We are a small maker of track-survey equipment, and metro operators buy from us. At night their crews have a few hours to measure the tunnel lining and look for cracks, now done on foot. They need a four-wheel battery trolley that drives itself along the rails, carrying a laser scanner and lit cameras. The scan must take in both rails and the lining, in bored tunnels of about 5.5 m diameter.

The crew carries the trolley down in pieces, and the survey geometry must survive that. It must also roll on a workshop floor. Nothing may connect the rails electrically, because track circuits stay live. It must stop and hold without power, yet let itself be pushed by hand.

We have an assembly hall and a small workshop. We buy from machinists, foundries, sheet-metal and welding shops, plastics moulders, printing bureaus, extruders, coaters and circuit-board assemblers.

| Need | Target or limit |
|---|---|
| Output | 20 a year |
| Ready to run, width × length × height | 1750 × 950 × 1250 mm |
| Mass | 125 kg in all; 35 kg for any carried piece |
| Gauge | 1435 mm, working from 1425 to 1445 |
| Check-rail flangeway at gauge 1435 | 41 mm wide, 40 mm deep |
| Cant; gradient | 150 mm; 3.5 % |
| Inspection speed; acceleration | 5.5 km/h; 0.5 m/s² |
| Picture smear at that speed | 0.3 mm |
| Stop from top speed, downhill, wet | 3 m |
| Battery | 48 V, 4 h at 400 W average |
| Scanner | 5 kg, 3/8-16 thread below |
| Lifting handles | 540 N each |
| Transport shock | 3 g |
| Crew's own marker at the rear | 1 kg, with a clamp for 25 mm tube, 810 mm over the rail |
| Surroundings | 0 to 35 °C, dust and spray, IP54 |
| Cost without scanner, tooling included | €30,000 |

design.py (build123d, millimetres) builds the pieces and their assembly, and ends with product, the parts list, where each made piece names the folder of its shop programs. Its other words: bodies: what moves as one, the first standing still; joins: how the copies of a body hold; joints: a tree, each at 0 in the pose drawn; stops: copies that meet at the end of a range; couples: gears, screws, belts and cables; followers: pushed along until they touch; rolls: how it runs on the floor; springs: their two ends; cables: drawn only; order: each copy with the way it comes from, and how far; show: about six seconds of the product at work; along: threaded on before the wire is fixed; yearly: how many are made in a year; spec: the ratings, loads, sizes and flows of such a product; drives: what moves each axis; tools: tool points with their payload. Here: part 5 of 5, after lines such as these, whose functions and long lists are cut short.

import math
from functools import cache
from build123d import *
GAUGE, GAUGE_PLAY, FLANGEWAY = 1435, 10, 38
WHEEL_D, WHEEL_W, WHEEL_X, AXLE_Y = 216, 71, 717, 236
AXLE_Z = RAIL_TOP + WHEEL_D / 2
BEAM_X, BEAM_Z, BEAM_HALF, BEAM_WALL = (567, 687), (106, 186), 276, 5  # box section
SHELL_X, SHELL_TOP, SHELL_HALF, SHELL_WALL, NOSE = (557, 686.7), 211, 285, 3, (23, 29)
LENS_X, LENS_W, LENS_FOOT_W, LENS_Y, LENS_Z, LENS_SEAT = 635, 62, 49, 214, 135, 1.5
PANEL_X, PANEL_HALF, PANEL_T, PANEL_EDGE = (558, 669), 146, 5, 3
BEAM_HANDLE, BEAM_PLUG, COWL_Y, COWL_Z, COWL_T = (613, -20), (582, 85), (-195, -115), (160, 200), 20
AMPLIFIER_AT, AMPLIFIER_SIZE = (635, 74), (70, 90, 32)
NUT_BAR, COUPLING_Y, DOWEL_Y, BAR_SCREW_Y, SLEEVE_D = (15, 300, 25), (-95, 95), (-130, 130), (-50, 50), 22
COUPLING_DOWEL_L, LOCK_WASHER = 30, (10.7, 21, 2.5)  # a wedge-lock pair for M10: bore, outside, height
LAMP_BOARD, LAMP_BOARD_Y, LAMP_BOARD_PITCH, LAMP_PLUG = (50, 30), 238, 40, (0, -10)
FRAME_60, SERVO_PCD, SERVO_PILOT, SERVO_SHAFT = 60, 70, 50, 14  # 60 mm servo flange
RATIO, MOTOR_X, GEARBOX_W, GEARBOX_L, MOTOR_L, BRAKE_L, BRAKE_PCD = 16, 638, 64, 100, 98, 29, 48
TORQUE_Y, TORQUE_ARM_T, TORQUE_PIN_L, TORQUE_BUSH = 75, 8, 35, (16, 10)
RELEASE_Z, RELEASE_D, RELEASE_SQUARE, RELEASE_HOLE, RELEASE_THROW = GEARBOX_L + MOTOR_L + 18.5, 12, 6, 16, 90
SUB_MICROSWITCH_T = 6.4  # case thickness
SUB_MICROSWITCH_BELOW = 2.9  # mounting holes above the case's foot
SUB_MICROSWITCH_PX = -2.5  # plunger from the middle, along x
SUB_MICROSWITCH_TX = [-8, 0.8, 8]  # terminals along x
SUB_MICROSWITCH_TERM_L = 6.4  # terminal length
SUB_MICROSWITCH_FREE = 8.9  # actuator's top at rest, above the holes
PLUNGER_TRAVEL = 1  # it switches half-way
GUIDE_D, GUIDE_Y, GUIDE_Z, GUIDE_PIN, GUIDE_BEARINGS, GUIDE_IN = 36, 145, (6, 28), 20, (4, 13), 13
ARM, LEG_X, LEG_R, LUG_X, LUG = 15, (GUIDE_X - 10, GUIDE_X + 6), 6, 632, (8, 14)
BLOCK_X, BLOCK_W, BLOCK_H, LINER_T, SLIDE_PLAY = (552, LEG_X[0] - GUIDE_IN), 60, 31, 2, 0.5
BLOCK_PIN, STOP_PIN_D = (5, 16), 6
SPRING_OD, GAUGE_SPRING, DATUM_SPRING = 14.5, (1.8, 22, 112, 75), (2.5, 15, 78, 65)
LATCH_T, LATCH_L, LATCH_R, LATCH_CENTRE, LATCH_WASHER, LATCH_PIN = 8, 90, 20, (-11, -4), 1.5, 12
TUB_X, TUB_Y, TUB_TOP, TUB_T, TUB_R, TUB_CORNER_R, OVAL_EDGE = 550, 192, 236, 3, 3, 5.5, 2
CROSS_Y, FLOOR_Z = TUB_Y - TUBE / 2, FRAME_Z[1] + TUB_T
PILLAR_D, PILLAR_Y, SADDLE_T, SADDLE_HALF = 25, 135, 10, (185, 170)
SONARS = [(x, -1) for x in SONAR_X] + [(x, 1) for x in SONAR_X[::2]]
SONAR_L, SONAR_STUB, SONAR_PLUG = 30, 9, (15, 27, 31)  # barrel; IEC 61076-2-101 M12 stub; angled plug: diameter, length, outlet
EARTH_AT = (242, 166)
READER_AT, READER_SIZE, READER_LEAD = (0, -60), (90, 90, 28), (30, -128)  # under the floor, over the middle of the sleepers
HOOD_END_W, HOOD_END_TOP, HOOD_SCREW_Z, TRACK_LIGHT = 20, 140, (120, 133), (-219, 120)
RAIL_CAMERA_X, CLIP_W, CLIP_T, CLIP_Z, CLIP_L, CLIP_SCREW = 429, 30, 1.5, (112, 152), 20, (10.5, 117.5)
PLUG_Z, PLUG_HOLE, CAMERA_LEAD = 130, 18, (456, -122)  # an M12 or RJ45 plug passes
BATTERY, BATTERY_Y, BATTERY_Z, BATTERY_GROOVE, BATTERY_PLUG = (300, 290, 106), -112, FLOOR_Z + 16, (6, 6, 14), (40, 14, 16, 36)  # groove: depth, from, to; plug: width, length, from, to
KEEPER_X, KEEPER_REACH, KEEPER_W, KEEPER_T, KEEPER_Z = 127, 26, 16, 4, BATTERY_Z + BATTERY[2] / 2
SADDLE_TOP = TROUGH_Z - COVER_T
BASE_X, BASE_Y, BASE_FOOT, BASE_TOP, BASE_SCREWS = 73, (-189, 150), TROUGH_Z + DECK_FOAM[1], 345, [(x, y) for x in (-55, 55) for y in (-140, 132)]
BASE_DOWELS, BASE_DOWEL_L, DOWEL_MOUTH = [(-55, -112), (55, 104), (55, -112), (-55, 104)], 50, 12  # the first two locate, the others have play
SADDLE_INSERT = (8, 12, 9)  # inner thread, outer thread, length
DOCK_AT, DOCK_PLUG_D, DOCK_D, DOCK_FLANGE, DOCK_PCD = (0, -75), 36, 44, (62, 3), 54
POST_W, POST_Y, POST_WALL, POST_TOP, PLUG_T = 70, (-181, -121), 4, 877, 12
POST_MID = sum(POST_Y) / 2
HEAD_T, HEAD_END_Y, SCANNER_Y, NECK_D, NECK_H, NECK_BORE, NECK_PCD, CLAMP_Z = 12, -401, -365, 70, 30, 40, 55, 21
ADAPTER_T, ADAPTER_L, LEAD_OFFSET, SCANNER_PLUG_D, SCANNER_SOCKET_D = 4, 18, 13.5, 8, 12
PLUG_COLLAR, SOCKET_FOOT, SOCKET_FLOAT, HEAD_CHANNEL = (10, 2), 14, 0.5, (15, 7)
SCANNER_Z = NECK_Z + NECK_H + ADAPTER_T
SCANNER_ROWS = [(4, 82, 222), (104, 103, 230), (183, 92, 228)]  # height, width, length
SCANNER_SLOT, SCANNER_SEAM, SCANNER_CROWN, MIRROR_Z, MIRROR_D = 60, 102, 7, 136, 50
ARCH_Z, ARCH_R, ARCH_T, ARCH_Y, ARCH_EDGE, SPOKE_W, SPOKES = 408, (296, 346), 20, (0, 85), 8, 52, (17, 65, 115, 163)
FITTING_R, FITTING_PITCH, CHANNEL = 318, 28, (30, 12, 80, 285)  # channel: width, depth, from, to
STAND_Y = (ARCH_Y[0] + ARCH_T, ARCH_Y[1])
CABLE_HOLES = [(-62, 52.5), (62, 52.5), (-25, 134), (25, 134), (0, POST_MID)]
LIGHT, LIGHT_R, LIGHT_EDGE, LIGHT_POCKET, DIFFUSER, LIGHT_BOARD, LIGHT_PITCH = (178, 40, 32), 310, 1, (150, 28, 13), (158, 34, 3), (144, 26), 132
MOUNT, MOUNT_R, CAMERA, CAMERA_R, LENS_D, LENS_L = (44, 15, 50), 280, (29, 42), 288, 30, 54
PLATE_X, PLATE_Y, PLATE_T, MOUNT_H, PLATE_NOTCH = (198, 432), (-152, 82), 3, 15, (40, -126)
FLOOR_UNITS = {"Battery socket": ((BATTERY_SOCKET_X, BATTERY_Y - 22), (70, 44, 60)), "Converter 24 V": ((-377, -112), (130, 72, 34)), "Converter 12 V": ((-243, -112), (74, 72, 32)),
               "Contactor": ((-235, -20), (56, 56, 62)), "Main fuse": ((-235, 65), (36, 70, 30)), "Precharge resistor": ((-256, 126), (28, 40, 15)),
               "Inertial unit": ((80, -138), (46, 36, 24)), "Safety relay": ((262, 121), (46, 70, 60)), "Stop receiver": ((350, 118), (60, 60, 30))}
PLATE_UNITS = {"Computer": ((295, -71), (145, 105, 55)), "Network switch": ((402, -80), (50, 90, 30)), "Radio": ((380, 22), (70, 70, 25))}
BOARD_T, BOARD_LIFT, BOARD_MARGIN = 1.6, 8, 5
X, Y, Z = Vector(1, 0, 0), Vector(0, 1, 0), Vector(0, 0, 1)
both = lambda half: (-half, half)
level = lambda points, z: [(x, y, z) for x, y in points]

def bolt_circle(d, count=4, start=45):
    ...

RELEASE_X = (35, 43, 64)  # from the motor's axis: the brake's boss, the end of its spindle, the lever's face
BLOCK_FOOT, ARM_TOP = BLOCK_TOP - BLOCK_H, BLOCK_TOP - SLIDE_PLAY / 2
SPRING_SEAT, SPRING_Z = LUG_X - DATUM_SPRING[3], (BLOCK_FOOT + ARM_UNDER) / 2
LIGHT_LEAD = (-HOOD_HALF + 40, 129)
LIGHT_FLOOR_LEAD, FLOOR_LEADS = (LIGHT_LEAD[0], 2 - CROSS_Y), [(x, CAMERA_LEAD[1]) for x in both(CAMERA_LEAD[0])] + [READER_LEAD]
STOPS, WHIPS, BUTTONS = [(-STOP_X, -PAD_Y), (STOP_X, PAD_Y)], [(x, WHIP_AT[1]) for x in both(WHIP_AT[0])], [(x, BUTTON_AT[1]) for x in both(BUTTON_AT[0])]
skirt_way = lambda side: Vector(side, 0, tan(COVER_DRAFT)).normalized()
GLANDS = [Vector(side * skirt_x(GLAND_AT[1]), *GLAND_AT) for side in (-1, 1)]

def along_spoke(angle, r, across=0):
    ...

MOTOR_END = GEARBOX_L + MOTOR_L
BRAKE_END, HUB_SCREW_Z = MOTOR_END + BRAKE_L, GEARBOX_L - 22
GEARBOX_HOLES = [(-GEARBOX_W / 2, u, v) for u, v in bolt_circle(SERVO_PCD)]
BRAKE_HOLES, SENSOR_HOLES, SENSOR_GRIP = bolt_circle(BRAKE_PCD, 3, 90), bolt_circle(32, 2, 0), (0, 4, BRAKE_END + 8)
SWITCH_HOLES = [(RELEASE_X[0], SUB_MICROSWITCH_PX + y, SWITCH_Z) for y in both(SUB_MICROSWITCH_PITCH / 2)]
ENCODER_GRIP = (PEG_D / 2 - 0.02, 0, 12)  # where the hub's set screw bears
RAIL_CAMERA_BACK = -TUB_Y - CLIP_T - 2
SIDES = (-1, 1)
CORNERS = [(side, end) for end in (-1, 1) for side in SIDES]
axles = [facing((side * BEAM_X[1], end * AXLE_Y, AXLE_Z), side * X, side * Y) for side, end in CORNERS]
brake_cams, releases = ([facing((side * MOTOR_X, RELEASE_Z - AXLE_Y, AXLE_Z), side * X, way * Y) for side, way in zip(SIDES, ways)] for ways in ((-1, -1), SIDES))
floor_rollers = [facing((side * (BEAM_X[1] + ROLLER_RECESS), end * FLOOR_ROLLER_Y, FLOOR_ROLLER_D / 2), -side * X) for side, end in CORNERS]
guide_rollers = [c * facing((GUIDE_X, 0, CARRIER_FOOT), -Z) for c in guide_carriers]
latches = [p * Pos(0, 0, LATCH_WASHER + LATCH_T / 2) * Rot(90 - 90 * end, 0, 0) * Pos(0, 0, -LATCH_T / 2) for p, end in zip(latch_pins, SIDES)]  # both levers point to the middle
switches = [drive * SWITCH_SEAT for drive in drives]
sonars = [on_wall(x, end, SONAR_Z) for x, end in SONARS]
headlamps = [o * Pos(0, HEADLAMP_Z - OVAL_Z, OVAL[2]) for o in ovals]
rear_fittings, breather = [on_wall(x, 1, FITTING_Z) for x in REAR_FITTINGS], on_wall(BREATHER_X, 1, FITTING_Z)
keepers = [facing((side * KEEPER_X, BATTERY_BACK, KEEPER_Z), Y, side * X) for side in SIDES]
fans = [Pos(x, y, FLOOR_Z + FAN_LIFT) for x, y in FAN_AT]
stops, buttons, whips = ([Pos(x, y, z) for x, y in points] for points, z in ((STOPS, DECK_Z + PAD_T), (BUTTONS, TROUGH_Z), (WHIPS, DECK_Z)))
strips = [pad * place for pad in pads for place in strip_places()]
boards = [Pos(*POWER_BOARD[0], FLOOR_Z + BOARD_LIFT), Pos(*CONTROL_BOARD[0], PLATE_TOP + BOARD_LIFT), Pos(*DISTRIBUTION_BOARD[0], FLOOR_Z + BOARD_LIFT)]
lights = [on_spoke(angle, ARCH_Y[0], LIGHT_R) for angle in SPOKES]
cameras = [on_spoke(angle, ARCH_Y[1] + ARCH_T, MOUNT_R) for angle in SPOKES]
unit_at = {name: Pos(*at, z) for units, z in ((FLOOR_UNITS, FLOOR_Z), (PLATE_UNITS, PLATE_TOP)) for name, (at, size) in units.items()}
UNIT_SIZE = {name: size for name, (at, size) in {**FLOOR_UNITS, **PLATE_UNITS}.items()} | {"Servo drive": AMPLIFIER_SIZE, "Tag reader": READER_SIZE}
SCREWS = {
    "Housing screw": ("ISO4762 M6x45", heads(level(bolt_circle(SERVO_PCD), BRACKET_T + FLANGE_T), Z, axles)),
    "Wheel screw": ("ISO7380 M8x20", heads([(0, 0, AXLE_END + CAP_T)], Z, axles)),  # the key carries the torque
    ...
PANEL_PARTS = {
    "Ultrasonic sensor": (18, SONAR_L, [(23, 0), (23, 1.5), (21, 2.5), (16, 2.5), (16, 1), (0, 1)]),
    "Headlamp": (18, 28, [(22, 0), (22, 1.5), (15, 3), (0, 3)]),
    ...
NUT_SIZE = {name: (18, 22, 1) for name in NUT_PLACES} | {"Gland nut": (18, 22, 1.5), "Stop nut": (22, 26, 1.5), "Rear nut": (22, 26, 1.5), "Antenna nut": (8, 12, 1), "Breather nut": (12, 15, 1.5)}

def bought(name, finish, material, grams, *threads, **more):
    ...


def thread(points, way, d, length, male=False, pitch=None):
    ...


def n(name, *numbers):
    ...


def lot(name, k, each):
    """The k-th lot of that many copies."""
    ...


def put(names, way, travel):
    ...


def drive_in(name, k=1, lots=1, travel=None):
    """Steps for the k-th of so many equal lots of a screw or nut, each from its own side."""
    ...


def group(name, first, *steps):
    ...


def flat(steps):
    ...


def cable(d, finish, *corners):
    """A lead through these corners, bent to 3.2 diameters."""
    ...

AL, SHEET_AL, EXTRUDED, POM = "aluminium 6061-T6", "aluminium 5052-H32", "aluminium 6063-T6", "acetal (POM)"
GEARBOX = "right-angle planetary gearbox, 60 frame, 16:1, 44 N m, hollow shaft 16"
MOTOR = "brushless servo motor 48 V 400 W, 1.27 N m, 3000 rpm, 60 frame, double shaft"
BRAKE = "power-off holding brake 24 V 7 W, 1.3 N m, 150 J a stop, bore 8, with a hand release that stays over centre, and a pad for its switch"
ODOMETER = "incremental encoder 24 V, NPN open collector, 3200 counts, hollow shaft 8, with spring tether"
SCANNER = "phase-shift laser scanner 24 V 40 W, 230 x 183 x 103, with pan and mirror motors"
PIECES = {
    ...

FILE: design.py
    "Scanner base": bought(SCANNER, "black paint", AL, 400, thread([(0, 0, 0)], Z, 9.525, 12)),
    "Scanner head": bought(SCANNER, "#262a30 paint", AL, 3700), "Scanner mirror": bought(SCANNER, "chrome", AL, 100),
    "Scanner screw": bought("socket cap screw 3/8-16 UNC x 1 1/4", "stainless steel", "stainless steel 304", 26, thread([(0, 0, 0)], -Z, 9.525, 31.75, True)),
    "Clamp screw": bought("wing screw M6 x 20, cone point", "black plastic", "mild steel S235", 12, thread([(0, 0, 3)], Z, 6, 18, True)),
    "Grommet": bought("rubber grommet for an 8 mm hole, 8 x 4, 4 mm panel", "black rubber", "rubber", 0.4, flexible=True),
    "Floor grommet": bought("rubber grommet for a 12 mm hole, 12 x 4, 7 mm panel", "black rubber", "rubber", 1, flexible=True),
    "Cable seal": bought("slit sealing insert 15 x 8, for a 14 mm hole and up to four thin cables", "black rubber", "rubber EPDM", 1.2),  # its tight holes are drawn as one
    "Gap pad": bought("thermal gap pad 122 x 26 x 1.25, 3 W/mK", "grey rubber", "silicone", 9),  # squeezed to 1 between the washers
    "Pole plug": bought("ribbed plug for tube dia. 25 x 1-2.5", "black plastic", "HDPE", 3),
    "Gearbox housing": bought(GEARBOX, "aluminium", AL, 1200, thread(GEARBOX_HOLES, X, 5, 14), thread(level(bolt_circle(SERVO_PCD), GEARBOX_L), -Z, 5, 14)),
    "Gearbox input": bought(GEARBOX, "steel", "steel C45", 150, thread([(-SERVO_SHAFT / 2, 0, HUB_SCREW_Z)], -X, 4, 6)), "Gearbox output": bought(GEARBOX, "steel", "steel C45", 350),
    "Motor stator": bought(MOTOR, "black paint", "steel C45", 950, thread(level(BRAKE_HOLES, MOTOR_END), -Z, 3, 10)), "Motor rotor": bought(MOTOR, "steel", "steel C45", 400),
    "Brake magnet": bought(BRAKE, "zinc steel", "mild steel S235", 264, thread(level(SENSOR_HOLES, BRAKE_END), -Z, 3, 8), thread(SWITCH_HOLES, -X, 2, 8)),
    "Brake armature": bought(BRAKE, "steel", "mild steel S235", 51), "Brake disc": bought(BRAKE, "black plastic", "mild steel S235", 25),
    "Brake cam": bought(BRAKE, "steel", "steel C45", 7, thread([(0, 0, RELEASE_X[1])], -Z, 3, 11)),
    "Motor encoder": bought("absolute encoder 5 V, 17 bit, hollow shaft 8", "black plastic", "PA6", 40), "Motor encoder hub": bought("absolute encoder 5 V, 17 bit, hollow shaft 8", "brass", "brass C360", 12, thread([SENSOR_GRIP], Y, 3, 3.5)),
    "Distance encoder": bought(ODOMETER, "black paint", AL, 90), "Encoder tether": bought(ODOMETER, "stainless steel", "stainless spring steel 301", 3, flexible=True),
    "Distance encoder hub": bought(ODOMETER, "stainless steel", "stainless steel 304", 20, thread([ENCODER_GRIP], X, 3, 3.5)),
    **{f"{use} bearing {part}": {"bought": f"BEARING {size}"} for use, size in (("Wheel", 6005), ("Floor", 608), ("Guide", 608)) for part in ("inner", "outer")},
    "Shaft seal": bought("rotary shaft seal 30 x 47 x 7, type AS, nbr", "black rubber", "rubber", 15.8),  # drawn as it sits, pressed in and on its shaft
    "Housing circlip": bought("internal circlip DIN 472 47 x 1.75", "blackened steel", "spring steel", 7.5, flexible=True),
    "Axle circlip": bought("external circlip DIN 471 25 x 1.2", "blackened steel", "spring steel", 1.9, flexible=True),
    "Wheel key": bought("parallel key DIN 6885 A 8 x 7 x 22", "steel", "steel C45", 9), "Drive key": bought("parallel key DIN 6885 A 5 x 5 x 50", "steel", "steel C45", 9.5),
    "Floor roller pin": bought("shoulder screw 8 x 10, M6, ISO 7379, 12.9", "blackened steel", "alloy steel 42CrMo4", 11, thread([(0, 0, 0)], -Z, 6, 11, True)),
    "Guide roller pin": bought("shoulder screw 8 x 20, M6, ISO 7379, 12.9", "blackened steel", "alloy steel 42CrMo4", 15, thread([(0, 0, 0)], -Z, 6, 11, True)),
    "Latch pin": bought(f"shoulder screw 6 x {LATCH_PIN}, M5, ISO 7379, 12.9", "blackened steel", "alloy steel 42CrMo4", 6.4, thread([(0, 0, 0)], -Z, 5, 9.5, True)),
    "Latch washer": bought("PTFE washer 6.4 x 12 x 1.5", "white plastic", "PTFE", 0.3), "Handle washer": {"bought": "ISO7089 M6"},
    "Wave washer": bought("wave spring washer DIN137 B 6.4 x 12 x 0.5, for M6", "bright steel", "spring steel", 0.3, flexible=True),
    "Latch shim": bought("shim ring 6 x 12 x 1, steel, DIN 988", "steel", "steel DC01", 0.7),
    "Saddle insert": bought("threaded insert M8, outside M12 x 1.5, 9 long, case-hardened steel", "zinc steel", "free-cutting steel 11SMnPb30", 4,
                            thread([(0, 0, 0)], Z, SADDLE_INSERT[0], SADDLE_INSERT[2]), thread([(0, 0, 0)], Z, *SADDLE_INSERT[1:], True)),
    "Guide bearing spacer": bought("spacer sleeve 8.1 x 12 x 2", "zinc steel", "mild steel S235", 1), "Fan spacer": bought("aluminium round spacer M4 x 15, plain, outside 8", "aluminium", AL, 1.5),
    "Floor roller spacer": bought("spacer sleeve 8.1 x 12 x 3", "zinc steel", "mild steel S235", 1.5), "Guide roller spacer": bought("spacer sleeve 8.1 x 12 x 4", "zinc steel", "mild steel S235", 2),
    "Deck spacer": bought("aluminium spacer 8.4 x 16 x 6", "aluminium", AL, 2.4), "Board spacer": bought("nylon spacer 3.2 x 6 x 8", "white plastic", "PA6", 0.2),
    "Light board washer": bought("nylon washer 3.2 x 7 x 1", "white plastic", "PA6", 0.1),
    "Coupling dowel": {"bought": f"ISO2338 8x{COUPLING_DOWEL_L}"}, "Clinch nut": {"bought": "CLINCH M5"}, "Tub nut": {"bought": "CLINCH M4"},
    "Torque pin": {"bought": f"ISO2338 8x{TORQUE_PIN_L}"}, "Base dowel": {"bought": f"ISO2338 8x{BASE_DOWEL_L}"}, "Heading pin": {"bought": "ISO2338 4x20"},
    "Gearbox clip": {"bought": "DIN6799 12"}, "Door insert": {"bought": "INSERT M4x6"},
    "Datum pin": bought(f"grooved pin ISO 8740 {STOP_PIN_D} x {BLOCK_W}", "stainless steel", "stainless steel 303", 13.2),  # drawn without its grooves
    "Block pin": bought("grooved pin ISO 8740 5 x 16", "stainless steel", "stainless steel 303", 2.4),  # drawn without its grooves
    **{name: bought(f"panel nut M{d} x {p}", "nickel", "brass C360", d / 3, thread([(0, 0, 0)], Z, d, 4 * p, pitch=p)) for name, (d, across, p) in NUT_SIZE.items()},
    **{name: {"bought": size, "finish": "blackened steel"} for name, (size, places) in SCREWS.items()},
}

PLACE = ("front left", "front right", "rear left", "rear right")
every = lambda name, count: lot(name, 1, count)
bodies, joints, couples, stop_list, springs, followers = {"frame": []}, [], [], [], [], []
joins = [[tube, sill, "weld"] for tube in ("Front tube-1", "Rear tube-1") for sill in n("Sill", 1, 2)]  # TIG fillets
joins += [[tube, s, "weld"] for tube in ("Front tube-1", "Rear tube-1") for s in n("Stringer", 1, 2)] + [[p, "Mast post-1", "weld"] for p in n("Post plug", 1, 2) + n("Strut cleat")]
joins += [["Strut cleat-2", "Mast head-1", "weld"], ["Pole plug-1", "Pole-1", "press"], ["Heading pin-1", "Scanner adapter-1", "press"]]
joins += [[c, "Top cover-1", "glue"] for c in n("Cover lip") + n("Rear lip", 1, 2) + n("Handle stay", 1, 2) + n("Seal ledge", 1, 2) + n("Door ledge")] + [["Scanner plug-1", "Scanner adapter-1", "glue"]]
joins += [["Cover seal-1", c, "glue"] for c in n("Seal ledge", 1, 2) + n("Door ledge")] + [[c, f"Arch-{k}", "glue"] for k in (1, 2) for c in lot("Spoke wrap", k, 4)]
joins += [[c, "Chassis tub-1", "press"] for c in every("Tub nut", 12)] + [[c, "Base plate-1", "press"] for c in every("Cable seal", 5) + every("Base dowel", 4)]
joins += [[c, "Chassis tub-1", "glue"] for c in every("Tub corner", 4) + n("Door frame")] + [[c, "Door frame-1", "press"] for c in every("Door insert", 4)]
joins += [[c, "Top cover-1", "glue"] for c in lot("Handle foot", 2, 4)]  # bedded in sealant where they pass the cover, as the rods are in them
joins += [[c, f"Handle-{k}", "glue"] for k in range(1, 5) for c in lot("Handle foot", k, 2)]
joins += [["Door gasket-1", "Battery door-1", "glue"], ["Deck gasket-1", "Top cover-1", "glue"]]  # the gaskets are self-adhesive on one side
joins += [[f"Gap pad-{k}", f"Light housing-{k}", "glue"] for k in range(1, 5)]  # held by its own tack and the board's screws
joins += [[f"{c}-{k}", f"Light housing-{k}", how] for k in range(1, 5) for c, how in (("Diffuser", "glue"), ("Light seal", "press"))]
joins += [[c, f"Light board-{k}", "glue"] for k in range(1, 5) for c in lot("Flash lens", k, 4)]
joins += [[c, pad, "glue"] for k, pad in enumerate(n("Button pad", 1, 2) + n("Corner pad", 1, 2), 1) for c in lot("Amber strip", k, 2) + n("Pad gasket", k)]
joins += [[c, f"Handle stay-{k}", "press"] for k in (1, 2) for c in lot("Clinch nut", k, 3)] + [[c, f"Nut bar-{k}", "press"] for k in (1, 2) for c in lot("Coupling dowel", k, 2) + n("Torque pin", k)]
joins += [[c, f"Sill-{k}", "glue"] for k in (1, 2) for c in lot("Coupling sleeve", k, 2)]
joins += [[f"Lens hood-{k}", f"Lining camera-{k + 1}", "glue"] for k in (1, 2)] + [[c, f"Hood end {hand}-1", "glue"] for hand in ("left", "right") for c in ("Track light hood-1", "Track light-1")]
BRACKETS, COVERS = ("Guide bracket B-1", "Guide bracket A-1", "Guide bracket A-2", "Guide bracket B-2"), ("Beam cover B-1", "Beam cover A-2", "Beam cover A-1", "Beam cover B-2")
KEEPER_SWING = round(360 - math.degrees(math.acos((BATTERY[0] / 2 + 3 - KEEPER_X - KEEPER_W / 2) / KEEPER_REACH)), 1)  # over the top, until it meets the jamb from below
order = []

for k, (side, end) in enumerate(CORNERS, 1):
    place, out, s, r, driven = PLACE[k - 1], side * X, (k - 1) % 2 + 1, (k + 1) // 2, end < 0
    axle, wheel, own = f"Drive axle-{s}" if driven else f"Idle axle-{s}", f"{place} wheel", lambda *names: [f"{c}-{k}" for c in names]
    inner, outer = lot("Wheel bearing inner", k, 2), lot("Wheel bearing outer", k, 2)
    bodies[wheel] = [axle, *inner, *own("Wheel centre", "Tyre", "Wheel cap", "Wheel screw", "Wheel key", "Bearing spacer", "Axle circlip")]
    bodies[wheel] += n("Gearbox output", s) + n("Drive key", s) + n("Gearbox clip", s) if driven else n("Distance encoder hub", s) + n("Encoder hub screw", s)
    joints.append({"name": wheel, "type": "hinge", "on": "frame", "moves": wheel, "at": list(axles[k - 1].position), "axis": [1, 0, 0]})
    joins += [[c, axle, "press"] for c in inner] + [[f"Shaft seal-{k}", f"Bearing housing-{k}", "press"], [f"Beam cap-{k}", f"Beam tube {place.split()[1]}-1", "glue"]]
    joins += [[f"Tyre-{k}", f"Wheel centre-{k}", "overmould"], [f"Amber lens-{k}", COVERS[k - 1], "glue"], [f"Sill cap-{k}", f"Sill-{s}", "glue"]]

    slide, latch, reach = f"{place} slide", f"{place} latch", GUIDE_IN + GAUGE_PLAY * (side > 0)
    spring, fitted = (f"Gauge spring-{r}", GAUGE_SPRING[3]) if side > 0 else (f"Datum spring-{r}", DATUM_SPRING[3])
    races, cones = lot("Guide bearing outer", k, 2), lot("Guide bearing inner", k, 2)
    bodies[slide] = own("Guide carrier", "Guide wing", "Guide shoe", "Shoe screw", "Guide roller pin", "Guide roller spacer", "Guide bearing spacer") + lot("Wing screw", k, 2) + cones
    joints.append({"name": slide, "type": "slide", "on": "frame", "moves": slide, "at": [side * LUG_X, end * GUIDE_Y, ARM_TOP - ARM / 2], "axis": list(out), "range": [-reach, 0]})  # the rail pushes it in
    stop_list += [{"joint": slide, "at": -reach, "between": own("Guide carrier", "Guide block")}, {"joint": slide, "at": 0, "between": own("Guide carrier", "Datum pin")}]
    springs.append({"copy": spring, "from": ["frame", [side * SPRING_SEAT, end * GUIDE_Y, SPRING_Z]], "to": [slide, [side * (SPRING_SEAT + fitted), end * GUIDE_Y, SPRING_Z]]})
    joins += [[c, f"Guide block-{k}", "press"] for c in own("Datum pin") + lot("Block pin", k, 2)]
    if side > 0:
        bodies[slide] += n("Latch pin", r) + n("Latch washer", r) + n("Wave washer", r) + n("Latch shim", r)
        bodies[latch] = n("Guide latch", r)
        joints.append({"name": latch, "type": "hinge", "on": slide, "moves": latch, "at": list((latches[r - 1] * Pos(0, 0, LATCH_T / 2)).position), "axis": [0, 0, -end], "range": [-35, 180],
                       "holds_by": n("Wave washer", r) + n("Guide latch", r)})
        followers.append({"joint": slide, "between": n("Guide latch", r) + own("Guide block"), "toward": 1})
    for use, on, at, axis, rings in (("Floor", "frame", floor_rollers[k - 1] * Pos(0, 0, 6.5), X, own("Floor bearing outer")), ("Guide", slide, guide_rollers[k - 1] * Pos(0, 0, 12), Z, races)):
        roller = f"{place} {use.lower()} roller"
        bodies[roller] = own(f"{use} roller") + rings
        joints.append({"name": roller, "type": "hinge", "on": on, "moves": roller, "at": list(at.position), "axis": list(axis)})
        joins += [[c, f"{use} roller-{k}", "press"] for c in rings]
    hang = lambda use, way: [put(n(f"{use} roller spacer", k), way, 8), put([f"@{place} {use.lower()} roller"], way, 30), put(n(f"{use} roller pin", k), way, 35)]
    order += [
        group(f"{place} floor roller", own("Floor roller"), put(own("Floor bearing outer", "Floor bearing inner"), -out, 15)),
        group(f"{place} guide roller", own("Guide roller"), put([races[0], cones[0]], Z, 15), put(own("Guide bearing spacer"), -Z, 20), put([races[1], cones[1]], -Z, 15)),
        group(f"{place} bracket", [BRACKETS[k - 1]], hang("Floor", -out), put(own("Lashing stud"), -end * Y, 12), put(own("Parking screw"), end * Y, 12)),
        group(f"{place} guide", own("Guide block"), put(own("Datum pin"), Y, BLOCK_W + 2), put(lot("Block pin", k, 2), Z, 12), put(own("Guide carrier"), Z, 90), put([spring], -Z, 20),
              put(own("Guide wing"), Z, 15), drive_in("Wing screw", k, 4), put(own("Guide liner"), Z, 10), put(own("Guide plate"), -Z, 10), put(own("Guide shoe"), -Z, 35), drive_in("Shoe screw", k, 4), hang("Guide", -Z),
              [put(n(c, r), -Z, 24) for c in ("Latch washer", "Guide latch", "Wave washer", "Latch shim", "Latch pin")] * (side > 0)),
        group(f"{place} hub", own("Bearing housing"), put(own("Shaft seal"), out, 12), put([outer[1], inner[1]], -out, 55), put(own("Bearing spacer", "Outer spacer"), -out, 45),
              put([outer[0], inner[0]], -out, 20), put(own("Housing circlip"), -out, 8), put([axle], out, 150), put(own("Axle circlip"), -out, 95),
              put(own("Wheel key") + n("Drive key", s) * driven, side * Y, 12)),
        group(f"{place} tyred wheel", own("Wheel centre"), {"put": own("Tyre"), "in_place": "poured"}),
        group(f"{place} cover", [COVERS[k - 1]], put(own("Amber lens"), (0, end, 1), 15)),
    ]
for s, (side, hand) in enumerate(zip(SIDES, ("left", "right")), 1):
    out, rotor, release, parts = side * X, f"{hand} motor", f"{hand} brake release", lambda *names: [f"{c}-{s}" for c in names]
    bodies[rotor] = parts("Motor rotor", "Gearbox input", "Brake disc", "Motor encoder hub", "Motor hub screw", "Input hub screw")
    joints.append({"name": rotor, "type": "hinge", "on": "frame", "moves": rotor, "at": [side * MOTOR_X, GEARBOX_L + MOTOR_L / 2 - AXLE_Y, AXLE_Z], "axis": [0, 1, 0]})
    couples.append({"follows": rotor, "drive": f"front {hand} wheel", "ratio": side * RATIO, "between": parts("Gearbox input", "Gearbox output"), "unit": True})
    bodies[release] = parts("Brake cam", "Release lever", "Release screw")
    joints.append({"name": release, "type": "hinge", "on": "frame", "moves": release, "at": list((releases[s - 1] * Pos(0, 0, RELEASE_X[0] - 6)).position), "axis": list(out), "range": [0, RELEASE_THROW],
                   "holds_by": parts("Brake cam", "Brake magnet")})
    stop_list += [{"joint": release, "at": at, "between": parts("Brake cam", "Brake magnet")} for at in (0, RELEASE_THROW)]
    switch = f"{hand} release switch"
    bodies[switch] = parts("Switch plunger")
    joints.append({"name": switch, "type": "slide", "on": "frame", "moves": switch, "at": list((switches[s - 1] * Pos(SUB_MICROSWITCH_PX, SUB_MICROSWITCH_FREE, SUB_MICROSWITCH_T / 2)).position), "axis": [0, 1, 0], "range": [0, PLUNGER_TRAVEL]})
    followers.append({"joint": switch, "between": parts("Switch plunger", "Release lever"), "toward": -1})
    keeper = f"{hand} battery keeper"
    bodies[keeper] = parts("Battery keeper")
    joints.append({"name": keeper, "type": "hinge", "on": "frame", "moves": keeper, "at": list((keepers[s - 1] * Pos(0, 0, KEEPER_T / 2)).position), "axis": [0, -side, 0], "range": [0, KEEPER_SWING],
                   "holds_by": parts("Keeper screw", "Battery keeper")})
    stop_list += [{"joint": keeper, "at": at, "between": parts("Battery keeper") + n("Door frame")} for at in (0, KEEPER_SWING)]
    joins += [[f"Beam gasket-{s}", f"Beam tube {hand}-1", "glue"], [f"Panel gasket-{s}", f"Beam panel {hand}-1", "glue"], [COVERS[s - 1], COVERS[s + 1], "glue"], [*parts("Torque bush", "Torque pin"), "glue"]]
    ends = [step for k, end in ((s, -1), (s + 2, 1)) for step in flat([
        put(n("Axle plate", k) if end < 0 else [f"@{hand} odometer"], end * Y, 90), drive_in("Axle plate screw", k, 4),
        put([f"@{PLACE[k - 1]} guide"], -Z, 30), drive_in("Guide block screw", k, 4), put([f"@{PLACE[k - 1]} bracket"], out, 40), put([f"@{PLACE[k - 1]} hub"], out, 120), drive_in("Housing screw", k, 4),
        put(parts("Gearbox clip"), -Y, 55) if end < 0 else drive_in("Encoder hub screw", s, 2, 20), put(n("Beam cap", k), end * Y, 10),
        *[put(n(f"Vent cowl {hand}"), Z, 45), drive_in("Cowl screw", s, 2)] * (end < 0),
        put([f"@{PLACE[k - 1]} tyred wheel"], out, 75), put(n("Wheel cap", k), out, 20), drive_in("Wheel screw", k, 4),
        put(lot("Board spacer", k + 9, 2), Z, 12), put(n("Lamp board", k), Z, 12), drive_in("Lamp board screw", k, 4)])]
    order += [
        group(f"{hand} drive", parts("Gearbox housing", "Gearbox input", "Gearbox output"), put(parts("Motor stator", "Motor rotor"), Y, 40), drive_in("Motor screw", s, 2),
              drive_in("Input hub screw", s, 2, 25), put(parts("Brake magnet", "Brake armature", "Brake disc", "Brake cam"), Y, 50), drive_in("Brake screw", s, 2),
              put(parts("Release switch", "Switch plunger", "Switch terminals"), out, 15), drive_in("Switch screw", s, 2),
              put(parts("Motor encoder", "Motor encoder hub"), Y, 25), drive_in("Motor encoder screw", s, 2), drive_in("Motor hub screw", s, 2, 20),
              put(parts("Torque arm"), -out, 15), drive_in("Torque arm screw", s, 2)),
        group(f"{hand} odometer", n("Axle plate", s + 2), put(parts("Distance encoder", "Encoder tether", "Distance encoder hub"), -out, 10), drive_in("Distance encoder screw", s, 2)),
        group(f"{hand} nut bar", parts("Nut bar"), put(lot("Coupling dowel", s, 2), -out, 25), put(parts("Torque pin"), out, 15), put(parts("Torque bush"), out, 15)),
        group(f"{hand} panel", n(f"Beam panel {hand}"), put(lot("Handle foot", s, 2), Z, 10), put(parts("Handle"), Z, 15), put(lot("Handle washer", s, 2), -Z, 10), drive_in("Beam handle screw", s, 2),
              put(parts("Beam plug"), Z, 20), drive_in("Plug nut", s, 2), put(parts("Panel gasket"), -Z, 20)),
        group(f"{hand} beam", n(f"Beam tube {hand}"), {"put": [f"@{hand} nut bar"], "path": [[side * (COUPLING_DOWEL_L - NUT_BAR[0] + 1), 0, 0], [0, 440, 0]]}, drive_in("Nut bar screw", s, 2),
              put(n("Breather", s + 1), out, 15), drive_in("Breather nut", s + 1, 3, 15),
              put(parts("Servo drive"), Y, 280), drive_in("Servo drive screw", s, 2), put([f"@{hand} drive"], -Y, 290), ends,
              put(parts("Release grommet"), out, 10), put(parts("Release lever"), out, 20), drive_in("Release screw", s, 2), put(parts("Beam gasket"), Z, 40),
              [put([f"@{PLACE[k - 1]} cover"], Z, 110) for k in (s, s + 2)], put([f"@{hand} panel"], Z, 25), drive_in("Panel screw", s, 2)),
    ]
for k, (light, camera) in enumerate(zip(lights, cameras), 1):
    up = light.z_axis.direction
    order += [
        group(f"light {k}", n("Light housing", k), put(n("Gap pad", k) + lot("Light board washer", k, 2), up, 16), put(n("Light board", k), up, 30), drive_in("Light board screw", k, 4),
              put(lot("Flash lens", k, 4), up, 12), put(n("Light seal", k), Y, 12), put(n("Diffuser", k), up, 8), put(n("Diffuser clamp", k), -Y, 15), put(n("Diffuser screw", k), -Y, 10)),
        group(f"camera {k}", n("Camera mount", k), put(n("Lining camera", k), Y, 10), drive_in("Camera screw", k, 4), [put(n("Lens hood", k - 1), up, 25)] * (k in (2, 3))),
    ]
by_end = lambda name, each, travel: [put(lot(name, k, each), end * Y, travel) for k, end in enumerate(SIDES, 1)]
by_side = lambda names, travel: [put([name], side * X, travel) for name, side in zip(names, SIDES)]
in_pairs = lambda name, first, way, travel: [put(lot(name, first + k, 2), side * way, travel) for k, side in enumerate(SIDES)]
order += [
    group("light arch", n("Arch", 1), put([f"@light {k}" for k in range(1, 5)], -Y, 20), drive_in("Light screw"), {"put": lot("Spoke wrap", 1, 4), "in_place": "wound"}),
    group("camera arch", n("Arch", 2), put([f"@camera {k}" for k in range(1, 5)], Y, 20), drive_in("Mount screw"), {"put": lot("Spoke wrap", 2, 4), "in_place": "wound"}),
    group("arches", n("Arch stand"), put(["@light arch"], -Y, 30), put(["@camera arch"], Y, 30), by_end("Hub cap", 1, 30), drive_in("Hub screw")),
    group("post", n("Mast post"), put(n("Post plug", 1), -Z, 15), put(n("Post plug", 2), Z, 15), put(n("Strut cleat", 1), -Y, 15)),
    group("head", n("Mast head"), put(n("Strut cleat", 2), -Z, 15)),
    group("mast", ["@post"], put(["@head"], Z, 60), drive_in("Head screw"), put(n("Scanner socket"), -Z, 25), put(n("Mast strut"), -Y, 100), drive_in("Strut screw"), drive_in("Cleat screw"),
          put(n("Neck"), Z, 20), drive_in("Neck screw")),
    group("superstructure", n("Base plate"), put(every("Base dowel", 4), -Z, 25), put(every("Cable seal", 5), Z, 14), put(["@mast"], Z, 20), drive_in("Post screw"), put(["@arches"], Z, 20), drive_in("Stand screw"), put(n("Pole"), Z, 25),
          drive_in("Pole screw"), put(n("Pole plug"), Z, 15), put(n("Dock plug"), -Z, 15), drive_in("Dock screw", 1, 2)),
    group("adapter", n("Scanner adapter"), put(n("Heading pin") + n("Scanner plug"), Z, 35)),
    group("scanner", ["Scanner base-1", "Scanner head-1", "Scanner mirror-1"], put(["@adapter"], -Z, 10), put(n("Scanner screw"), -Z, 35)),
    *[group(f"stay {s}", n("Handle stay", s), put(lot("Clinch nut", s, 3), Z, 8)) for s in (1, 2)],
    *[group(f"pad {k}", [pad], put(n("Pad gasket", k), -Z, 10)) for k, pad in enumerate(n("Button pad", 1, 2) + n("Corner pad", 1, 2), 1)],
    group("cover", n("Top cover"), put(n("Cover lip"), -Y, 10), put(n("Rear lip", 1, 2), Y, 10), put(n("Door ledge"), -Y, 15), put(n("Seal ledge", 1), -Z, 60), put(n("Seal ledge", 2), -Z, 60),
          put([f"@pad {k}" for k in range(1, 5)], Z, 30), drive_in("Pad screw"),
          [put(lot("Amber strip", k, 2), strip.z_axis.direction, 6) for k, strip in enumerate(strips[::2], 1)],
          put(every("Stop button", 2) + every("Push button", 2) + every("Antenna base", 2) + every("Whip antenna", 2), Z, 55), drive_in("Stop nut"), drive_in("Button nut"), drive_in("Antenna nut"),
          [put(n("Cable gland", s), skirt_way(side), 15) for s, side in enumerate(SIDES, 1)], drive_in("Gland nut"),
          put(["@stay 1", "@stay 2"], -Z, 180), in_pairs("Handle foot", 3, X, 30), by_side(n("Handle", 3, 4), 30), in_pairs("Handle washer", 3, -X, 70), drive_in("Body handle screw", travel=70),
          put(n("Cover seal"), -Z, 150)),
    group("electronics", n("Electronics plate"), put([f"{name}-1" for name in PLATE_UNITS], Z, 20), drive_in("Plate unit screw"), put(every("Rubber mount", 4) + every("Mount plate", 8), -Z, 10),
          drive_in("Upper mount screw"), put(lot("Board spacer", 2, 6), Z, 12), put(n("Control board"), Z, 12), drive_in("Board screw", 2, 3)),
    group("track light", n("Track light hood"), put(n("Hood end left"), -X, 20), put(n("Track light"), X, 20), put(n("Hood end right"), X, 20)),
    group("frame", n("Front tube"), put(n("Stringer", 1, 2), Z, 40), put(n("Rear tube"), Y, 40), by_side(n("Sill", 1, 2), 20), by_end("Sill cap", 2, 10), in_pairs("Coupling sleeve", 1, -X, 95)),
    group("door frame", n("Door frame"), put(every("Door insert", 4), Y, 10)),
    group("tub", n("Chassis tub"), put(lot("Tub nut", 1, 4), Y, 8), put(lot("Tub nut", 2, 4), -Y, 8), put(lot("Tub nut", 3, 4), -Z, 8), put(every("Tub corner", 4), Z, 100)),
    group("saddle", n("Saddle"), put(every("Saddle insert", 4), Z, 12), put(n("Dock socket"), -Z, 15), drive_in("Dock screw", 2, 2)),
    group("door", n("Battery door"), put(n("Door gasket"), -Y, 10)),
    {"put": ["@frame"]},
    *flat([put(["@tub"], Z, 30), drive_in("Tub screw"), put(["@door frame"], Z, 100), put(every("Battery runner", 2), Z, 100), drive_in("Runner screw"), put(n("Floor grommet") + every("Slit grommet", 3), Z, 12),
           put(every("Pillar", 4), Z, 20), drive_in("Pillar screw"), by_side(["@left beam", "@right beam"], 30), in_pairs("Coupling washer", 1, -X, 10), drive_in("Coupling screw"),
           by_end("Lamp plate", 2, 10), drive_in("Lamp plate screw"), by_end("Headlamp", 2, 35), drive_in("Headlamp nut", travel=25),
           put(n("Ultrasonic sensor", 1, 2, 3), -Y, 45), put(n("Ultrasonic sensor", 4, 5), Y, 45), drive_in("Sensor nut", travel=40),
           put(["Isolator-1", "Charging socket-1", "Breather-1"], Y, 45), drive_in("Rear nut"), drive_in("Breather nut", 1, 3, 15),
           put([f"{name}-1" for name in FLOOR_UNITS], Z, 170), drive_in("Floor screw"), put(every("Fan spacer", 4), Z, 20), put(every("Fan", 2), Z, 100), drive_in("Fan screw"),
           put(lot("Board spacer", 1, 6) + lot("Board spacer", 3, 6), Z, 12), put(n("Power board") + n("Distribution board"), Z, 100), drive_in("Board screw", 1, 3), drive_in("Board screw", 3, 3),
           put(["@electronics"], Z, 100), drive_in("Lower mount screw"), drive_in("Earth screw"), put(n("Sensor plug", 1, 2, 3), Y, 10), put(n("Sensor plug", 4, 5), -Y, 10),
           put(n("Tag reader"), -Z, 40), drive_in("Reader screw"),
           put(["@saddle"], Z, 30), drive_in("Saddle screw"), put(n("Grommet"), -Y, 10), put(["@track light"], -Y, 30), drive_in("Hood screw"),
           put(every("Camera clip", 2), -Y, 20), drive_in("Clip screw"), put(every("Rail camera", 2), -Y, 30), drive_in("Rail camera screw"), put(every("Camera plug", 2), Y, 55),
           put(["@cover"], Z, 200), drive_in("Stay screw"), put(n("Deck gasket"), Z, 10), put(every("Deck spacer", 4), Z, 15),
           put(["@superstructure"], Z, 50), drive_in("Base screw"), put(["@scanner"], Z, 35), put(n("Clamp screw"), X, 20),
           put(n("Battery"), Y, 340), [{"put": n("Battery keeper", s), "path": [[-side * 12, 0, 0], [0, 30, 0]]} for s, side in enumerate(SIDES, 1)], put(every("Keeper screw", 2), Y, 25),
           put(["@door"], Y, 15), put(every("Door screw", 4), Y, 15)]),
]
bodies |= {"scanner head": ["Scanner head-1"], "scanner mirror": ["Scanner mirror-1"]}
joints += [
    {"name": "scanner pan", "type": "hinge", "on": "frame", "moves": "scanner head", "at": [0, SCANNER_Y, SCANNER_Z + 14], "axis": [0, 0, 1], "range": [-180, 180]},
    {"name": "scanner mirror", "type": "hinge", "on": "scanner head", "moves": "scanner mirror", "at": [0, SCANNER_Y + SCANNER_SLOT / 2 + 10, SCANNER_Z + MIRROR_Z], "axis": [0, 1, 0]},
]

# Rails
#   48 V, 26 A, 60 A peak, in 6 mm2: battery, its socket, main fuse (50 A), isolator, distribution board; the minus goes straight to that board.
#     Unswitched, the board feeds the two converters (10 A and 5 A fuses); through the contactor, the two beams (20 A fuses, 1.5 mm2). All other leads carry their own return.
#     Precharge: the safety relay's fourth contact (2 A fuse) feeds the 100 ohm resistor, which fills the drives' 2000 uF in 0.6 s; only when they are within 3 V of the battery
#     does the board switch the contactor's coil on. The drives' logic runs on 24 V, so nothing else draws on the resistor. In a stop the beams' 48 V is cut off, and bleeds away.
#   24 V, 8 A of 15: converter to the power board, whose self-resetting fuses feed computer, scanner, control board, fans, lamps and tag reader, the stop circuit and each beam's logic.
#   12 V, 10 A: converter to network switch (which feeds the six cameras), radio and inertial unit.   5 V, 0.1 A: the control board's own regulator.
# Loads
#   A beam's harness has 2 x 1.5 mm2 from the distribution board and 12 x 0.14 mm2 from the power board: 24 V and its return, brake supply, two torque-off channels, CAN,
#     the distance encoder's supply and two tracks, and the two wires of the release switch.
#   Motors (31 A peak in each winding; capped at 2550 rpm, 6.5 km/h), brakes and motor encoders: the servo drive in their beam. Amber lamps: the beam's 24 V. Headlamps, fans and tag reader: a plug each on the power board.
#   Distance encoders and CAN: control board, by one lead to the power board.
#   Light bars, track light and ultrasonic sensors: control board, each behind a fuse of its own. It fires each bar with its camera, by distance, and gives the scanner the same count.
#     A flash lasts 0.15 ms, in which the robot moves 0.23 mm, a third of a pixel; 36000 lm through 60 degree lenses give 4000 lx at 2.5 m, 0.6 lx s.
#   Data: six cameras, radio and computer on the switch; scanner, inertial unit and control board on the computer; tag reader on CAN. The right push button wakes the computer.
#   Stop: both buttons and the radio receiver lie in series in both channels of the safety relay; the left push button resets it, once the contactor's mirror contact has closed.
#     Both release switches lie in series in the relay's own supply, so with a lever raised it drops out and can't be reset: the robot drives only with both brakes ready.
#     Two of its contacts take the drives' torque off, the third drops the brakes, which stop and hold the robot, and the fourth opens the contactor.
# Every lead of the mast ends at the dock, the scanner's at the socket in the neck. The cover's leads are 300 longer than drawn, tied in a loop, so that it lifts off plugged in
# Each lead ends in a keyed plug, the 6 mm2 ones in ring lugs; the plugs on units are not drawn
DISTRIBUTION_PLUGS = {"plus": (44, -17), "minus": (-22, 22), "contactor": (44, 0), "bus": (44, 17), "left beam": (11, 29), "right beam": (27, 29), "24 V": (11, -28), "12 V": (27, -28), "precharge": (-25, -28)}
POWER_PLUGS = {"supply": (-45, -39), "computer": (-15, -39), "scanner": (15, -39), "control": (45, -39), "left beam": (-37, 40), "right beam": (2, 40), "signals": (38, 40),
               "stop circuit": (-44, 25), "reader": (46, 25), **{f"lamp {k}": (10 * k - 34, 25) for k in range(1, 5)}, **{f"fan {k}": (10 * k + 8, 25) for k in (1, 2)}}
CONTROL_PLUGS = {"supply": (-42, -32), "lights": (-11, -32), "track light": (20, -32), "computer": (38, -32), "beams": (-36, 32), "sonar": (-10, 32), "mast triggers": (17, 32), "rail triggers": (40, 32)}
RED, LEAD, DATA, TRIGGER = "red rubber", "black rubber", "blue rubber", "grey rubber"
FRONT_LANE, MIDDLE_LANE, LANE_X, OVER_BATTERY = -168, 80, 205, BATTERY_Z + BATTERY[2] + 10
DOCK_LEAD_Z, CHANNEL_Z, TERMINAL_H = SADDLE_TOP - SADDLE_T - 20, BASE_FOOT + 4, 10


def power(plug):
    return (boards[0] * Pos(*POWER_PLUGS[plug], BOARD_T)).position


def control(plug, along=0):
    return (boards[1] * Pos(*CONTROL_PLUGS[plug], BOARD_T) * Pos(along, 0)).position


def distribution(plug, along=0):
    return (boards[2] * Pos(*DISTRIBUTION_PLUGS[plug], BOARD_T) * Pos(along, 0)).position


def lug(terminal):
    return distribution(terminal) + TERMINAL_H * Z


def top(name, x=0, y=0):
    return (unit_at[name] * Pos(x, y, UNIT_SIZE[name][2])).position


def tail_of(place, name):
    return (place * Pos(0, 0, -PANEL_PARTS[name][1])).position


def loom(a, b, height, lane=None):
    """Corners from a to b at one height; a lane leads past the battery, or over it."""
    a, b = Vector(a), Vector(b)
    past = [(math.copysign(LANE_X, p.X), lane, height) for p in (a, b) if abs(p.X) > LANE_X + 15] if lane else []
    return [a, (a.X, a.Y, height), *past, (b.X, b.Y, height), b]


def from_tail(place, name, run, b, height, lane=None, across=0):
    """Corners from the tail of a part in the wall, along its axis first."""
    tail = tail_of(place, name) + across * X
    return [tail, *loom(tail - place.z_axis.direction * run, b, height, lane)]


def from_dock(b, across, lift):
    """Corners from the side of the dock's socket, over the battery, to b."""
    side, y, z = math.copysign(1, b.X), DOCK_AT[1] + across, DOCK_LEAD_Z + lift
    return [(side * math.sqrt(DOCK_D**2 / 4 - across**2), y, z), (side * LANE_X, y, z), (b.X, b.Y, z), b]


def to_dock(x, z):
    """Where a lead in the base plate's channel meets the dock's plug."""
    return x, DOCK_AT[1] + math.sqrt(DOCK_PLUG_D**2 / 4 - x**2), z


def spoke_point(angle, r, y, across=0):
    x, z = along_spoke(angle, r, across)
    return x, y, ARCH_Z + z


cables = [
    *[cable(6, colour, *loom(top("Battery socket", x, 5), (-130, -158, 0), z)[:-1], (-LANE_X, -158, z), *loom((-LANE_X, 0, z), end, z)[2:])
      for colour, x, z, end in ((RED, -22, 244, top("Main fuse", 0, -20)), (LEAD, -8, 256, lug("minus")))],
    cable(5, RED, *from_tail(rear_fittings[1], "Charging socket", 18, (LANE_X, 100, 0), 250)[:-1], (LANE_X, -160, 250), (40, -160, 250), *loom((0, 0, 0), top("Battery socket", 22, 5), 250)[2:]),
    cable(6, RED, *from_tail(rear_fittings[0], "Isolator", 22, top("Main fuse", 0, 20), 229, across=-5)),
    cable(6, RED, *from_tail(rear_fittings[0], "Isolator", 22, lug("plus"), 266, across=5)),
    cable(6, RED, *loom(top("Contactor", -13, 15), lug("bus"), 242)),
    cable(6, RED, *loom(top("Contactor", 13, 15), lug("contactor"), 274)),
    cable(4, RED, *loom(distribution("precharge"), top("Precharge resistor"), 216)),
    cable(3, RED, *loom(distribution("precharge", 5), top("Contactor", -18, -10), 228)),
    cable(5, RED, *loom(distribution("12 V"), top("Converter 12 V", 15, -28), 234)),
    cable(5, RED, *loom(distribution("24 V"), top("Converter 24 V", 50, -28), 246)),
    cable(5, RED, *loom(top("Converter 24 V", -40, 28), power("supply"), 209)),
    cable(4, RED, *loom(top("Converter 12 V", -15, 28), top("Network switch", -12, -30), 264, FRONT_LANE)),
    cable(4, RED, *loom(top("Network switch", -10, 35), top("Radio", 10, -20), 219)),
    cable(3, RED, top("Converter 12 V", 0, -28), *loom(top("Converter 12 V", 0, -28), (top("Inertial unit", -12).X, FRONT_LANE, 0), 222, FRONT_LANE)[1:-1],
          (*tuple(top("Inertial unit", -12))[:2], 222), top("Inertial unit", -12)),
    cable(4, DATA, *loom(top("Network switch", 0, 35), top("Radio", 24, -20), 226)),
    cable(4, DATA, *loom(top("Computer", 55, 44), top("Network switch", 0, 0), 240)),
    cable(4, DATA, *loom(top("Inertial unit", 12, -10), top("Computer", -45, -44), 240, FRONT_LANE)),
    cable(4, DATA, *loom(control("computer"), top("Computer", 20, 44), 240)),
    cable(4, RED, *loom(power("computer"), top("Computer", 0, -44), 270, FRONT_LANE)),
    cable(4, RED, *loom(power("control"), control("supply"), 258, FRONT_LANE)),
    cable(4, DATA, *loom(control("beams"), power("signals"), OVER_BATTERY, MIDDLE_LANE - 20)),
    cable(2.5, "green rubber", (EARTH_AT[0], 8 - TUB_Y, EARTH_AT[1]), (EARTH_AT[0], PLATE_Y[0], EARTH_AT[1])),  # bonds the sprung plate to the tub
    # Stop circuit: supply, torque off and brakes; the mirror contact; precharge and coil; the receiver, the buttons and the reset
    cable(5, RED, *loom(power("stop circuit"), top("Safety relay", -12, -26), OVER_BATTERY, MIDDLE_LANE - 30)),
    cable(4, LEAD, *loom(top("Safety relay", 0, -26), top("Contactor", -18, 0), OVER_BATTERY + 5, MIDDLE_LANE - 40)),
    cable(4, LEAD, *loom(top("Safety relay", 12, -26), distribution("precharge", -5), OVER_BATTERY + 10, MIDDLE_LANE - 10)),
    cable(4, LEAD, *loom(top("Stop receiver", -15, 0), top("Safety relay", 14, 0), 232)),
    *[cable(4, LEAD, *loom(tail_of(p, "Stop button"), top("Safety relay", x, 12), OVER_BATTERY + 5, lane)) for p, x, lane in zip(stops, both(10), (MIDDLE_LANE - 50, None))],
    cable(3, LEAD, tail_of(buttons[0], "Push button"), (*BUTTONS[0], OVER_BATTERY), (-100, MIDDLE_LANE + 10, OVER_BATTERY), (LANE_X, MIDDLE_LANE + 10, OVER_BATTERY),
          *loom((0, 0, 0), top("Safety relay", 0, 26), OVER_BATTERY)[2:]),
    cable(3, LEAD, tail_of(buttons[1], "Push button"), (*BUTTONS[1], OVER_BATTERY), (BUTTONS[1][0], 0, OVER_BATTERY), *loom((0, 0, 0), top("Computer", -55, 44), OVER_BATTERY)[2:]),
    cable(3, LEAD, *loom(tail_of(whips[0], "Antenna base"), top("Radio", 0, 25), OVER_BATTERY + 15, MIDDLE_LANE - 60)),
    cable(3, LEAD, *loom(tail_of(whips[1], "Antenna base"), top("Stop receiver", 15, 15), OVER_BATTERY)),
    # Fans, lamps and sensors
    *[cable(3, LEAD, *loom((fan * Pos(-24, 24, 25)).position, power(f"fan {k}"), *way)) for k, fan, way in zip((1, 2), fans, ((236,), (OVER_BATTERY + 5, MIDDLE_LANE + 4)))],
    *[cable(3, LEAD, *from_tail(lamp, "Headlamp", 12, power(f"lamp {k}"), *((OVER_BATTERY + 15, MIDDLE_LANE + 4 * end) if side > 0 else (250,))))
      for k, (lamp, (side, end)) in enumerate(zip(headlamps, CORNERS), 1)],
    *[cable(3, DATA, *loom((p * Pos(0, SONAR_PLUG[2], SONAR_PLUG[0] / 2 - SONAR_L - SONAR_PLUG[1])).position, control("sonar", x / 50), OVER_BATTERY + 20, (FRONT_LANE if end < 0 else MIDDLE_LANE) if x < 0 else None))
      for p, (x, end) in zip(sonars, SONARS) if x],
    cable(3, DATA, *loom((sonars[1] * Pos(0, SONAR_PLUG[2], SONAR_PLUG[0] / 2 - SONAR_L - SONAR_PLUG[1])).position, (100, -120, 0), 262)[:-1], (LANE_X, -120, 262), *loom((0, 0, 0), control("sonar"), 262)[2:]),
    cable(5, DATA, (READER_LEAD[0], READER_AT[1] - READER_SIZE[1] / 2, PLUG_Z), (*READER_LEAD, PLUG_Z), (*READER_LEAD, 229), (-10, FRONT_LANE, 229), *loom((0, 0, 0), power("reader"), 229, FRONT_LANE)[2:]),
    cable(3.5, LEAD, (LIGHT_LEAD[0], TRACK_LIGHT[0] + 4, LIGHT_LEAD[1]), *loom((*LIGHT_FLOOR_LEAD, LIGHT_LEAD[1]), control("track light"), 280, FRONT_LANE)),
    # From the dock: lights, triggers, and the scanner's supply and data
    cable(6, LEAD, *from_dock(control("lights"), 14, 0)),
    cable(4, TRIGGER, *from_dock(control("mast triggers"), 14, 8)),
    cable(4, RED, *from_dock(power("scanner"), 0, 0)),
    cable(3.5, DATA, *from_dock(top("Computer", -58, -44), -14, 0)),
    cable(5, LEAD, (0, DOCK_AT[1] - DOCK_PLUG_D / 2, CHANNEL_Z), (0, POST_MID, CHANNEL_Z), (0, POST_MID + 4, POST_TOP + 4), (0, SCANNER_Y + LEAD_OFFSET + SOCKET_FOOT / 2, POST_TOP + 4)),
]
for side in SIDES:  # a rail camera's lead parts in the bay: PoE to the switch, trigger to the control board
    x, y, fork, lane = side * CAMERA_LEAD[0], CAMERA_LEAD[1], FLOOR_Z + 30, FRONT_LANE if side < 0 else None
    cables += [cable(5, LEAD, (side * RAIL_CAMERA_X, RAIL_CAMERA_BACK + 40, PLUG_Z), (side * RAIL_CAMERA_X, RAIL_CAMERA_BACK + 52, PLUG_Z), (x, y, PLUG_Z), (x, y, fork)),
               cable(3.5, DATA, *loom((x, y - 1, fork), top("Network switch", 10 + 5 * side, -35), 250 - 25 * side, lane)),
               cable(2.5, TRIGGER, *loom((x, y + 2, fork), control("rail triggers", 2.5 * side), 262 - 25 * side, lane))]

for k, angle in enumerate(SPOKES):
    side, low, at = math.copysign(1, 90 - angle), abs(angle - 90) > 45, lambda r, y, across=0: spoke_point(angle, r, y, across)
    channel, middle = ARCH_T - CHANNEL[1] / 2, -LIGHT[1] / 2
    x, y, lane = side * (CABLE_HOLES[1][0] + 4 * low - 2), CABLE_HOLES[1][1] + 4 * low - 2, side * (5.5 - 3.6 * low)
    cables.append(cable(3.5, LEAD, at(FITTING_R + 12, middle), at(FITTING_R, middle), at(FITTING_R, channel), at(135, channel), at(135, y), *[(x, y, ARCH_Z)] * low,
                        (x, y, CHANNEL_Z), (lane, y, CHANNEL_Z), to_dock(lane, CHANNEL_Z)))
    lens_y, channel = STAND_Y[1] + ARCH_T + MOUNT[1] + CAMERA[0] / 2, STAND_Y[1] + channel
    for d, finish, across, y, lane, z in ((3.5, DATA, 4, CABLE_HOLES[3][1] + 2, 2 + 4 * low, CHANNEL_Z + 4), (2.5, TRIGGER, -4, CABLE_HOLES[3][1] - 2, 9.5, CHANNEL_Z + 3 * low)):
        x, across = side * (CABLE_HOLES[3][0] + 4 * low - 2), side * across
        cables.append(cable(d, finish, at(CAMERA_R, lens_y, across), at(240, lens_y, across), at(200, channel, across), at(120, channel, across), at(85, y), *[(x, y, ARCH_Z - 10)] * low,
                            (x, y, z), (side * lane, CABLE_HOLES[3][1] - 22, z), to_dock(side * lane, z)))
    cables.append(cable(3.5, DATA, *from_dock(top("Network switch", 10, 10 * k - 20), 4 * k - 8, 4)))
for side, gland, switch, hand in zip(SIDES, GLANDS, switches, ("left", "right")):
    beam = lambda d, colour, *corners: cable(d, colour, *[(side * x, y, z) for x, y, z in corners])
    (px, py), under, lid, over = BEAM_PLUG, SHELL_TOP + PANEL_T - 16, BEAM_Z[0] + BEAM_WALL + AMPLIFIER_SIZE[2], BEAM_Z[1] + 8
    plug_z, lamp_z, tails = SHELL_TOP + PANEL_T + 12, SHELL_TOP - 7, (distribution(f"{hand} beam"), power(f"{hand} beam"))
    past = [(470, gland.Y, gland.Z), *[(x, MIDDLE_LANE + 12, OVER_BATTERY + 12) for x in (380, -LANE_X)]] if side > 0 else [(-440, gland.Y, gland.Z)]
    tabs = [(switch * Pos(x, -SUB_MICROSWITCH_BELOW - SUB_MICROSWITCH_TERM_L, SUB_MICROSWITCH_T / 2)).position for x in SUB_MICROSWITCH_TX[::2]]  # common, and normally closed
    cables += [
        cable(7.5, LEAD, (side * (px + 14), py, plug_z), (side * (px + 39), py, plug_z), (side * (px + 39), gland.Y, gland.Z), *past),
        *[cable(5, colour, past[-1], (end.X, end.Y, past[-1][2]), end) for colour, end in zip((RED, LEAD), tails)],
        *[beam(1.6, LEAD, (abs(t.X), t.Y, t.Z), (abs(t.X), t.Y + 8 + 3 * k, t.Z), (abs(t.X), t.Y + 8 + 3 * k, lid + 30), (px + 2 * k, py - 6, lid + 30), (px + 2 * k, py - 6, under))
          for k, t in enumerate(sorted(tabs, key=lambda t: -t.Z))],
        beam(6, RED, (px, py, under), (px, py, lid + 21), (625, py, lid + 21), (625, py, lid)),
        beam(6, LEAD, (MOTOR_X + 10, 45, lid), (MOTOR_X + 10, 45, over), (MOTOR_X + 10, -70, over), (MOTOR_X + 10, -70, AXLE_Z + FRAME_60 / 2)),
        beam(3, RED, (MOTOR_X, 42, lid), (MOTOR_X, 42, BEAM_Z[1]), (MOTOR_X, -24, BEAM_Z[1]), (MOTOR_X, -24, AXLE_Z + 28)),
        beam(4, DATA, (MOTOR_X, AMPLIFIER_AT[1] - AMPLIFIER_SIZE[1] / 2, AXLE_Z - 10), (MOTOR_X, BRAKE_END + 20 - AXLE_Y, AXLE_Z - 10)),
        beam(4, DATA, (px + 3, py + 6, under), (px + 3, py + 6, AXLE_Z + 12), (658, 170, AXLE_Z + 12), (658, AXLE_Y - 13, AXLE_Z + 12)),
        *[beam(2.5, LEAD, (px + 8, py + end * 3, lamp_z), (LENS_X, py + end * 3, lamp_z), (LENS_X, end * (LAMP_BOARD_Y + LAMP_PLUG[1]), lamp_z), (LENS_X, end * (LAMP_BOARD_Y + LAMP_PLUG[1]), BEAM_Z[1] + BOARD_LIFT + BOARD_T)) for end in SIDES],
    ]


RUN = 900
product = {
    "name": "Rail tunnel inspection robot",
    "yearly": 20,
    "pieces": PIECES,
    "bodies": bodies,
    "joins": joins,
    "joints": joints,
    "stops": stop_list,
    "couples": couples,
    "followers": followers,
    "springs": springs,
    # The scanner's torques are estimates. The wheels' speed is the motors' own, at 3000 rpm; the servo drives cap it at 956 degrees a second.
    "drives": [*[{"joint": f"front {hand} wheel", "by": [f"Motor stator-{s}", f"Motor rotor-{s}"], "rated": 18, "peak": 55, "speed": 1125, "brake": True} for s, hand in enumerate(("left", "right"), 1)],
               {"joint": "scanner pan", "by": ["Scanner base-1", "Scanner head-1"], "rated": 1, "peak": 2, "speed": 30},
               {"joint": "scanner mirror", "by": ["Scanner head-1", "Scanner mirror-1"], "rated": 0.05, "peak": 0.1, "speed": 34900}],
    "tools": [{"on": "Neck-1", "at": [0, SCANNER_Y, SCANNER_Z], "payload_kg": 5}],
    "rolls": {"along": [0, -1, 0], "wheels": [[f"{place} floor roller", f"Floor roller-{k}"] for k, place in enumerate(PLACE, 1)]},
    "cables": cables,
    "order": order,
    "show": [
        {"light": True, "move": {"scanner pan": 180, "scanner mirror": 720, "front right latch": 180, "rear right latch": 180}, "seconds": 1.2},
        {"move": {"scanner pan": 0, "scanner mirror": 1440, "front right latch": 0, "rear right latch": 0}, "seconds": 1.2},
        {"move": {"roll": RUN, "scanner mirror": 4320, **{f"{place} wheel": round(RUN * 360 / (math.pi * WHEEL_D)) for place in PLACE},
                  **{f"{place} guide roller": side * round(RUN * 360 / (math.pi * GUIDE_D)) for place, (side, end) in zip(PLACE, CORNERS)}}, "seconds": 4, "steady": True},
    ],
    "spec": {"size": [2 * (WHEEL_X + WHEEL_W), 824, SCANNER_Z + SCANNER_ROWS[-1][0]], "grams": 110000, "volts": 48, "watts": 400, "run_hours": 4,
             "loads": [{"on": handle, "newtons": 540, "way": [0, 0, 1]} for handle in n("Handle", 1, 3)]},
}
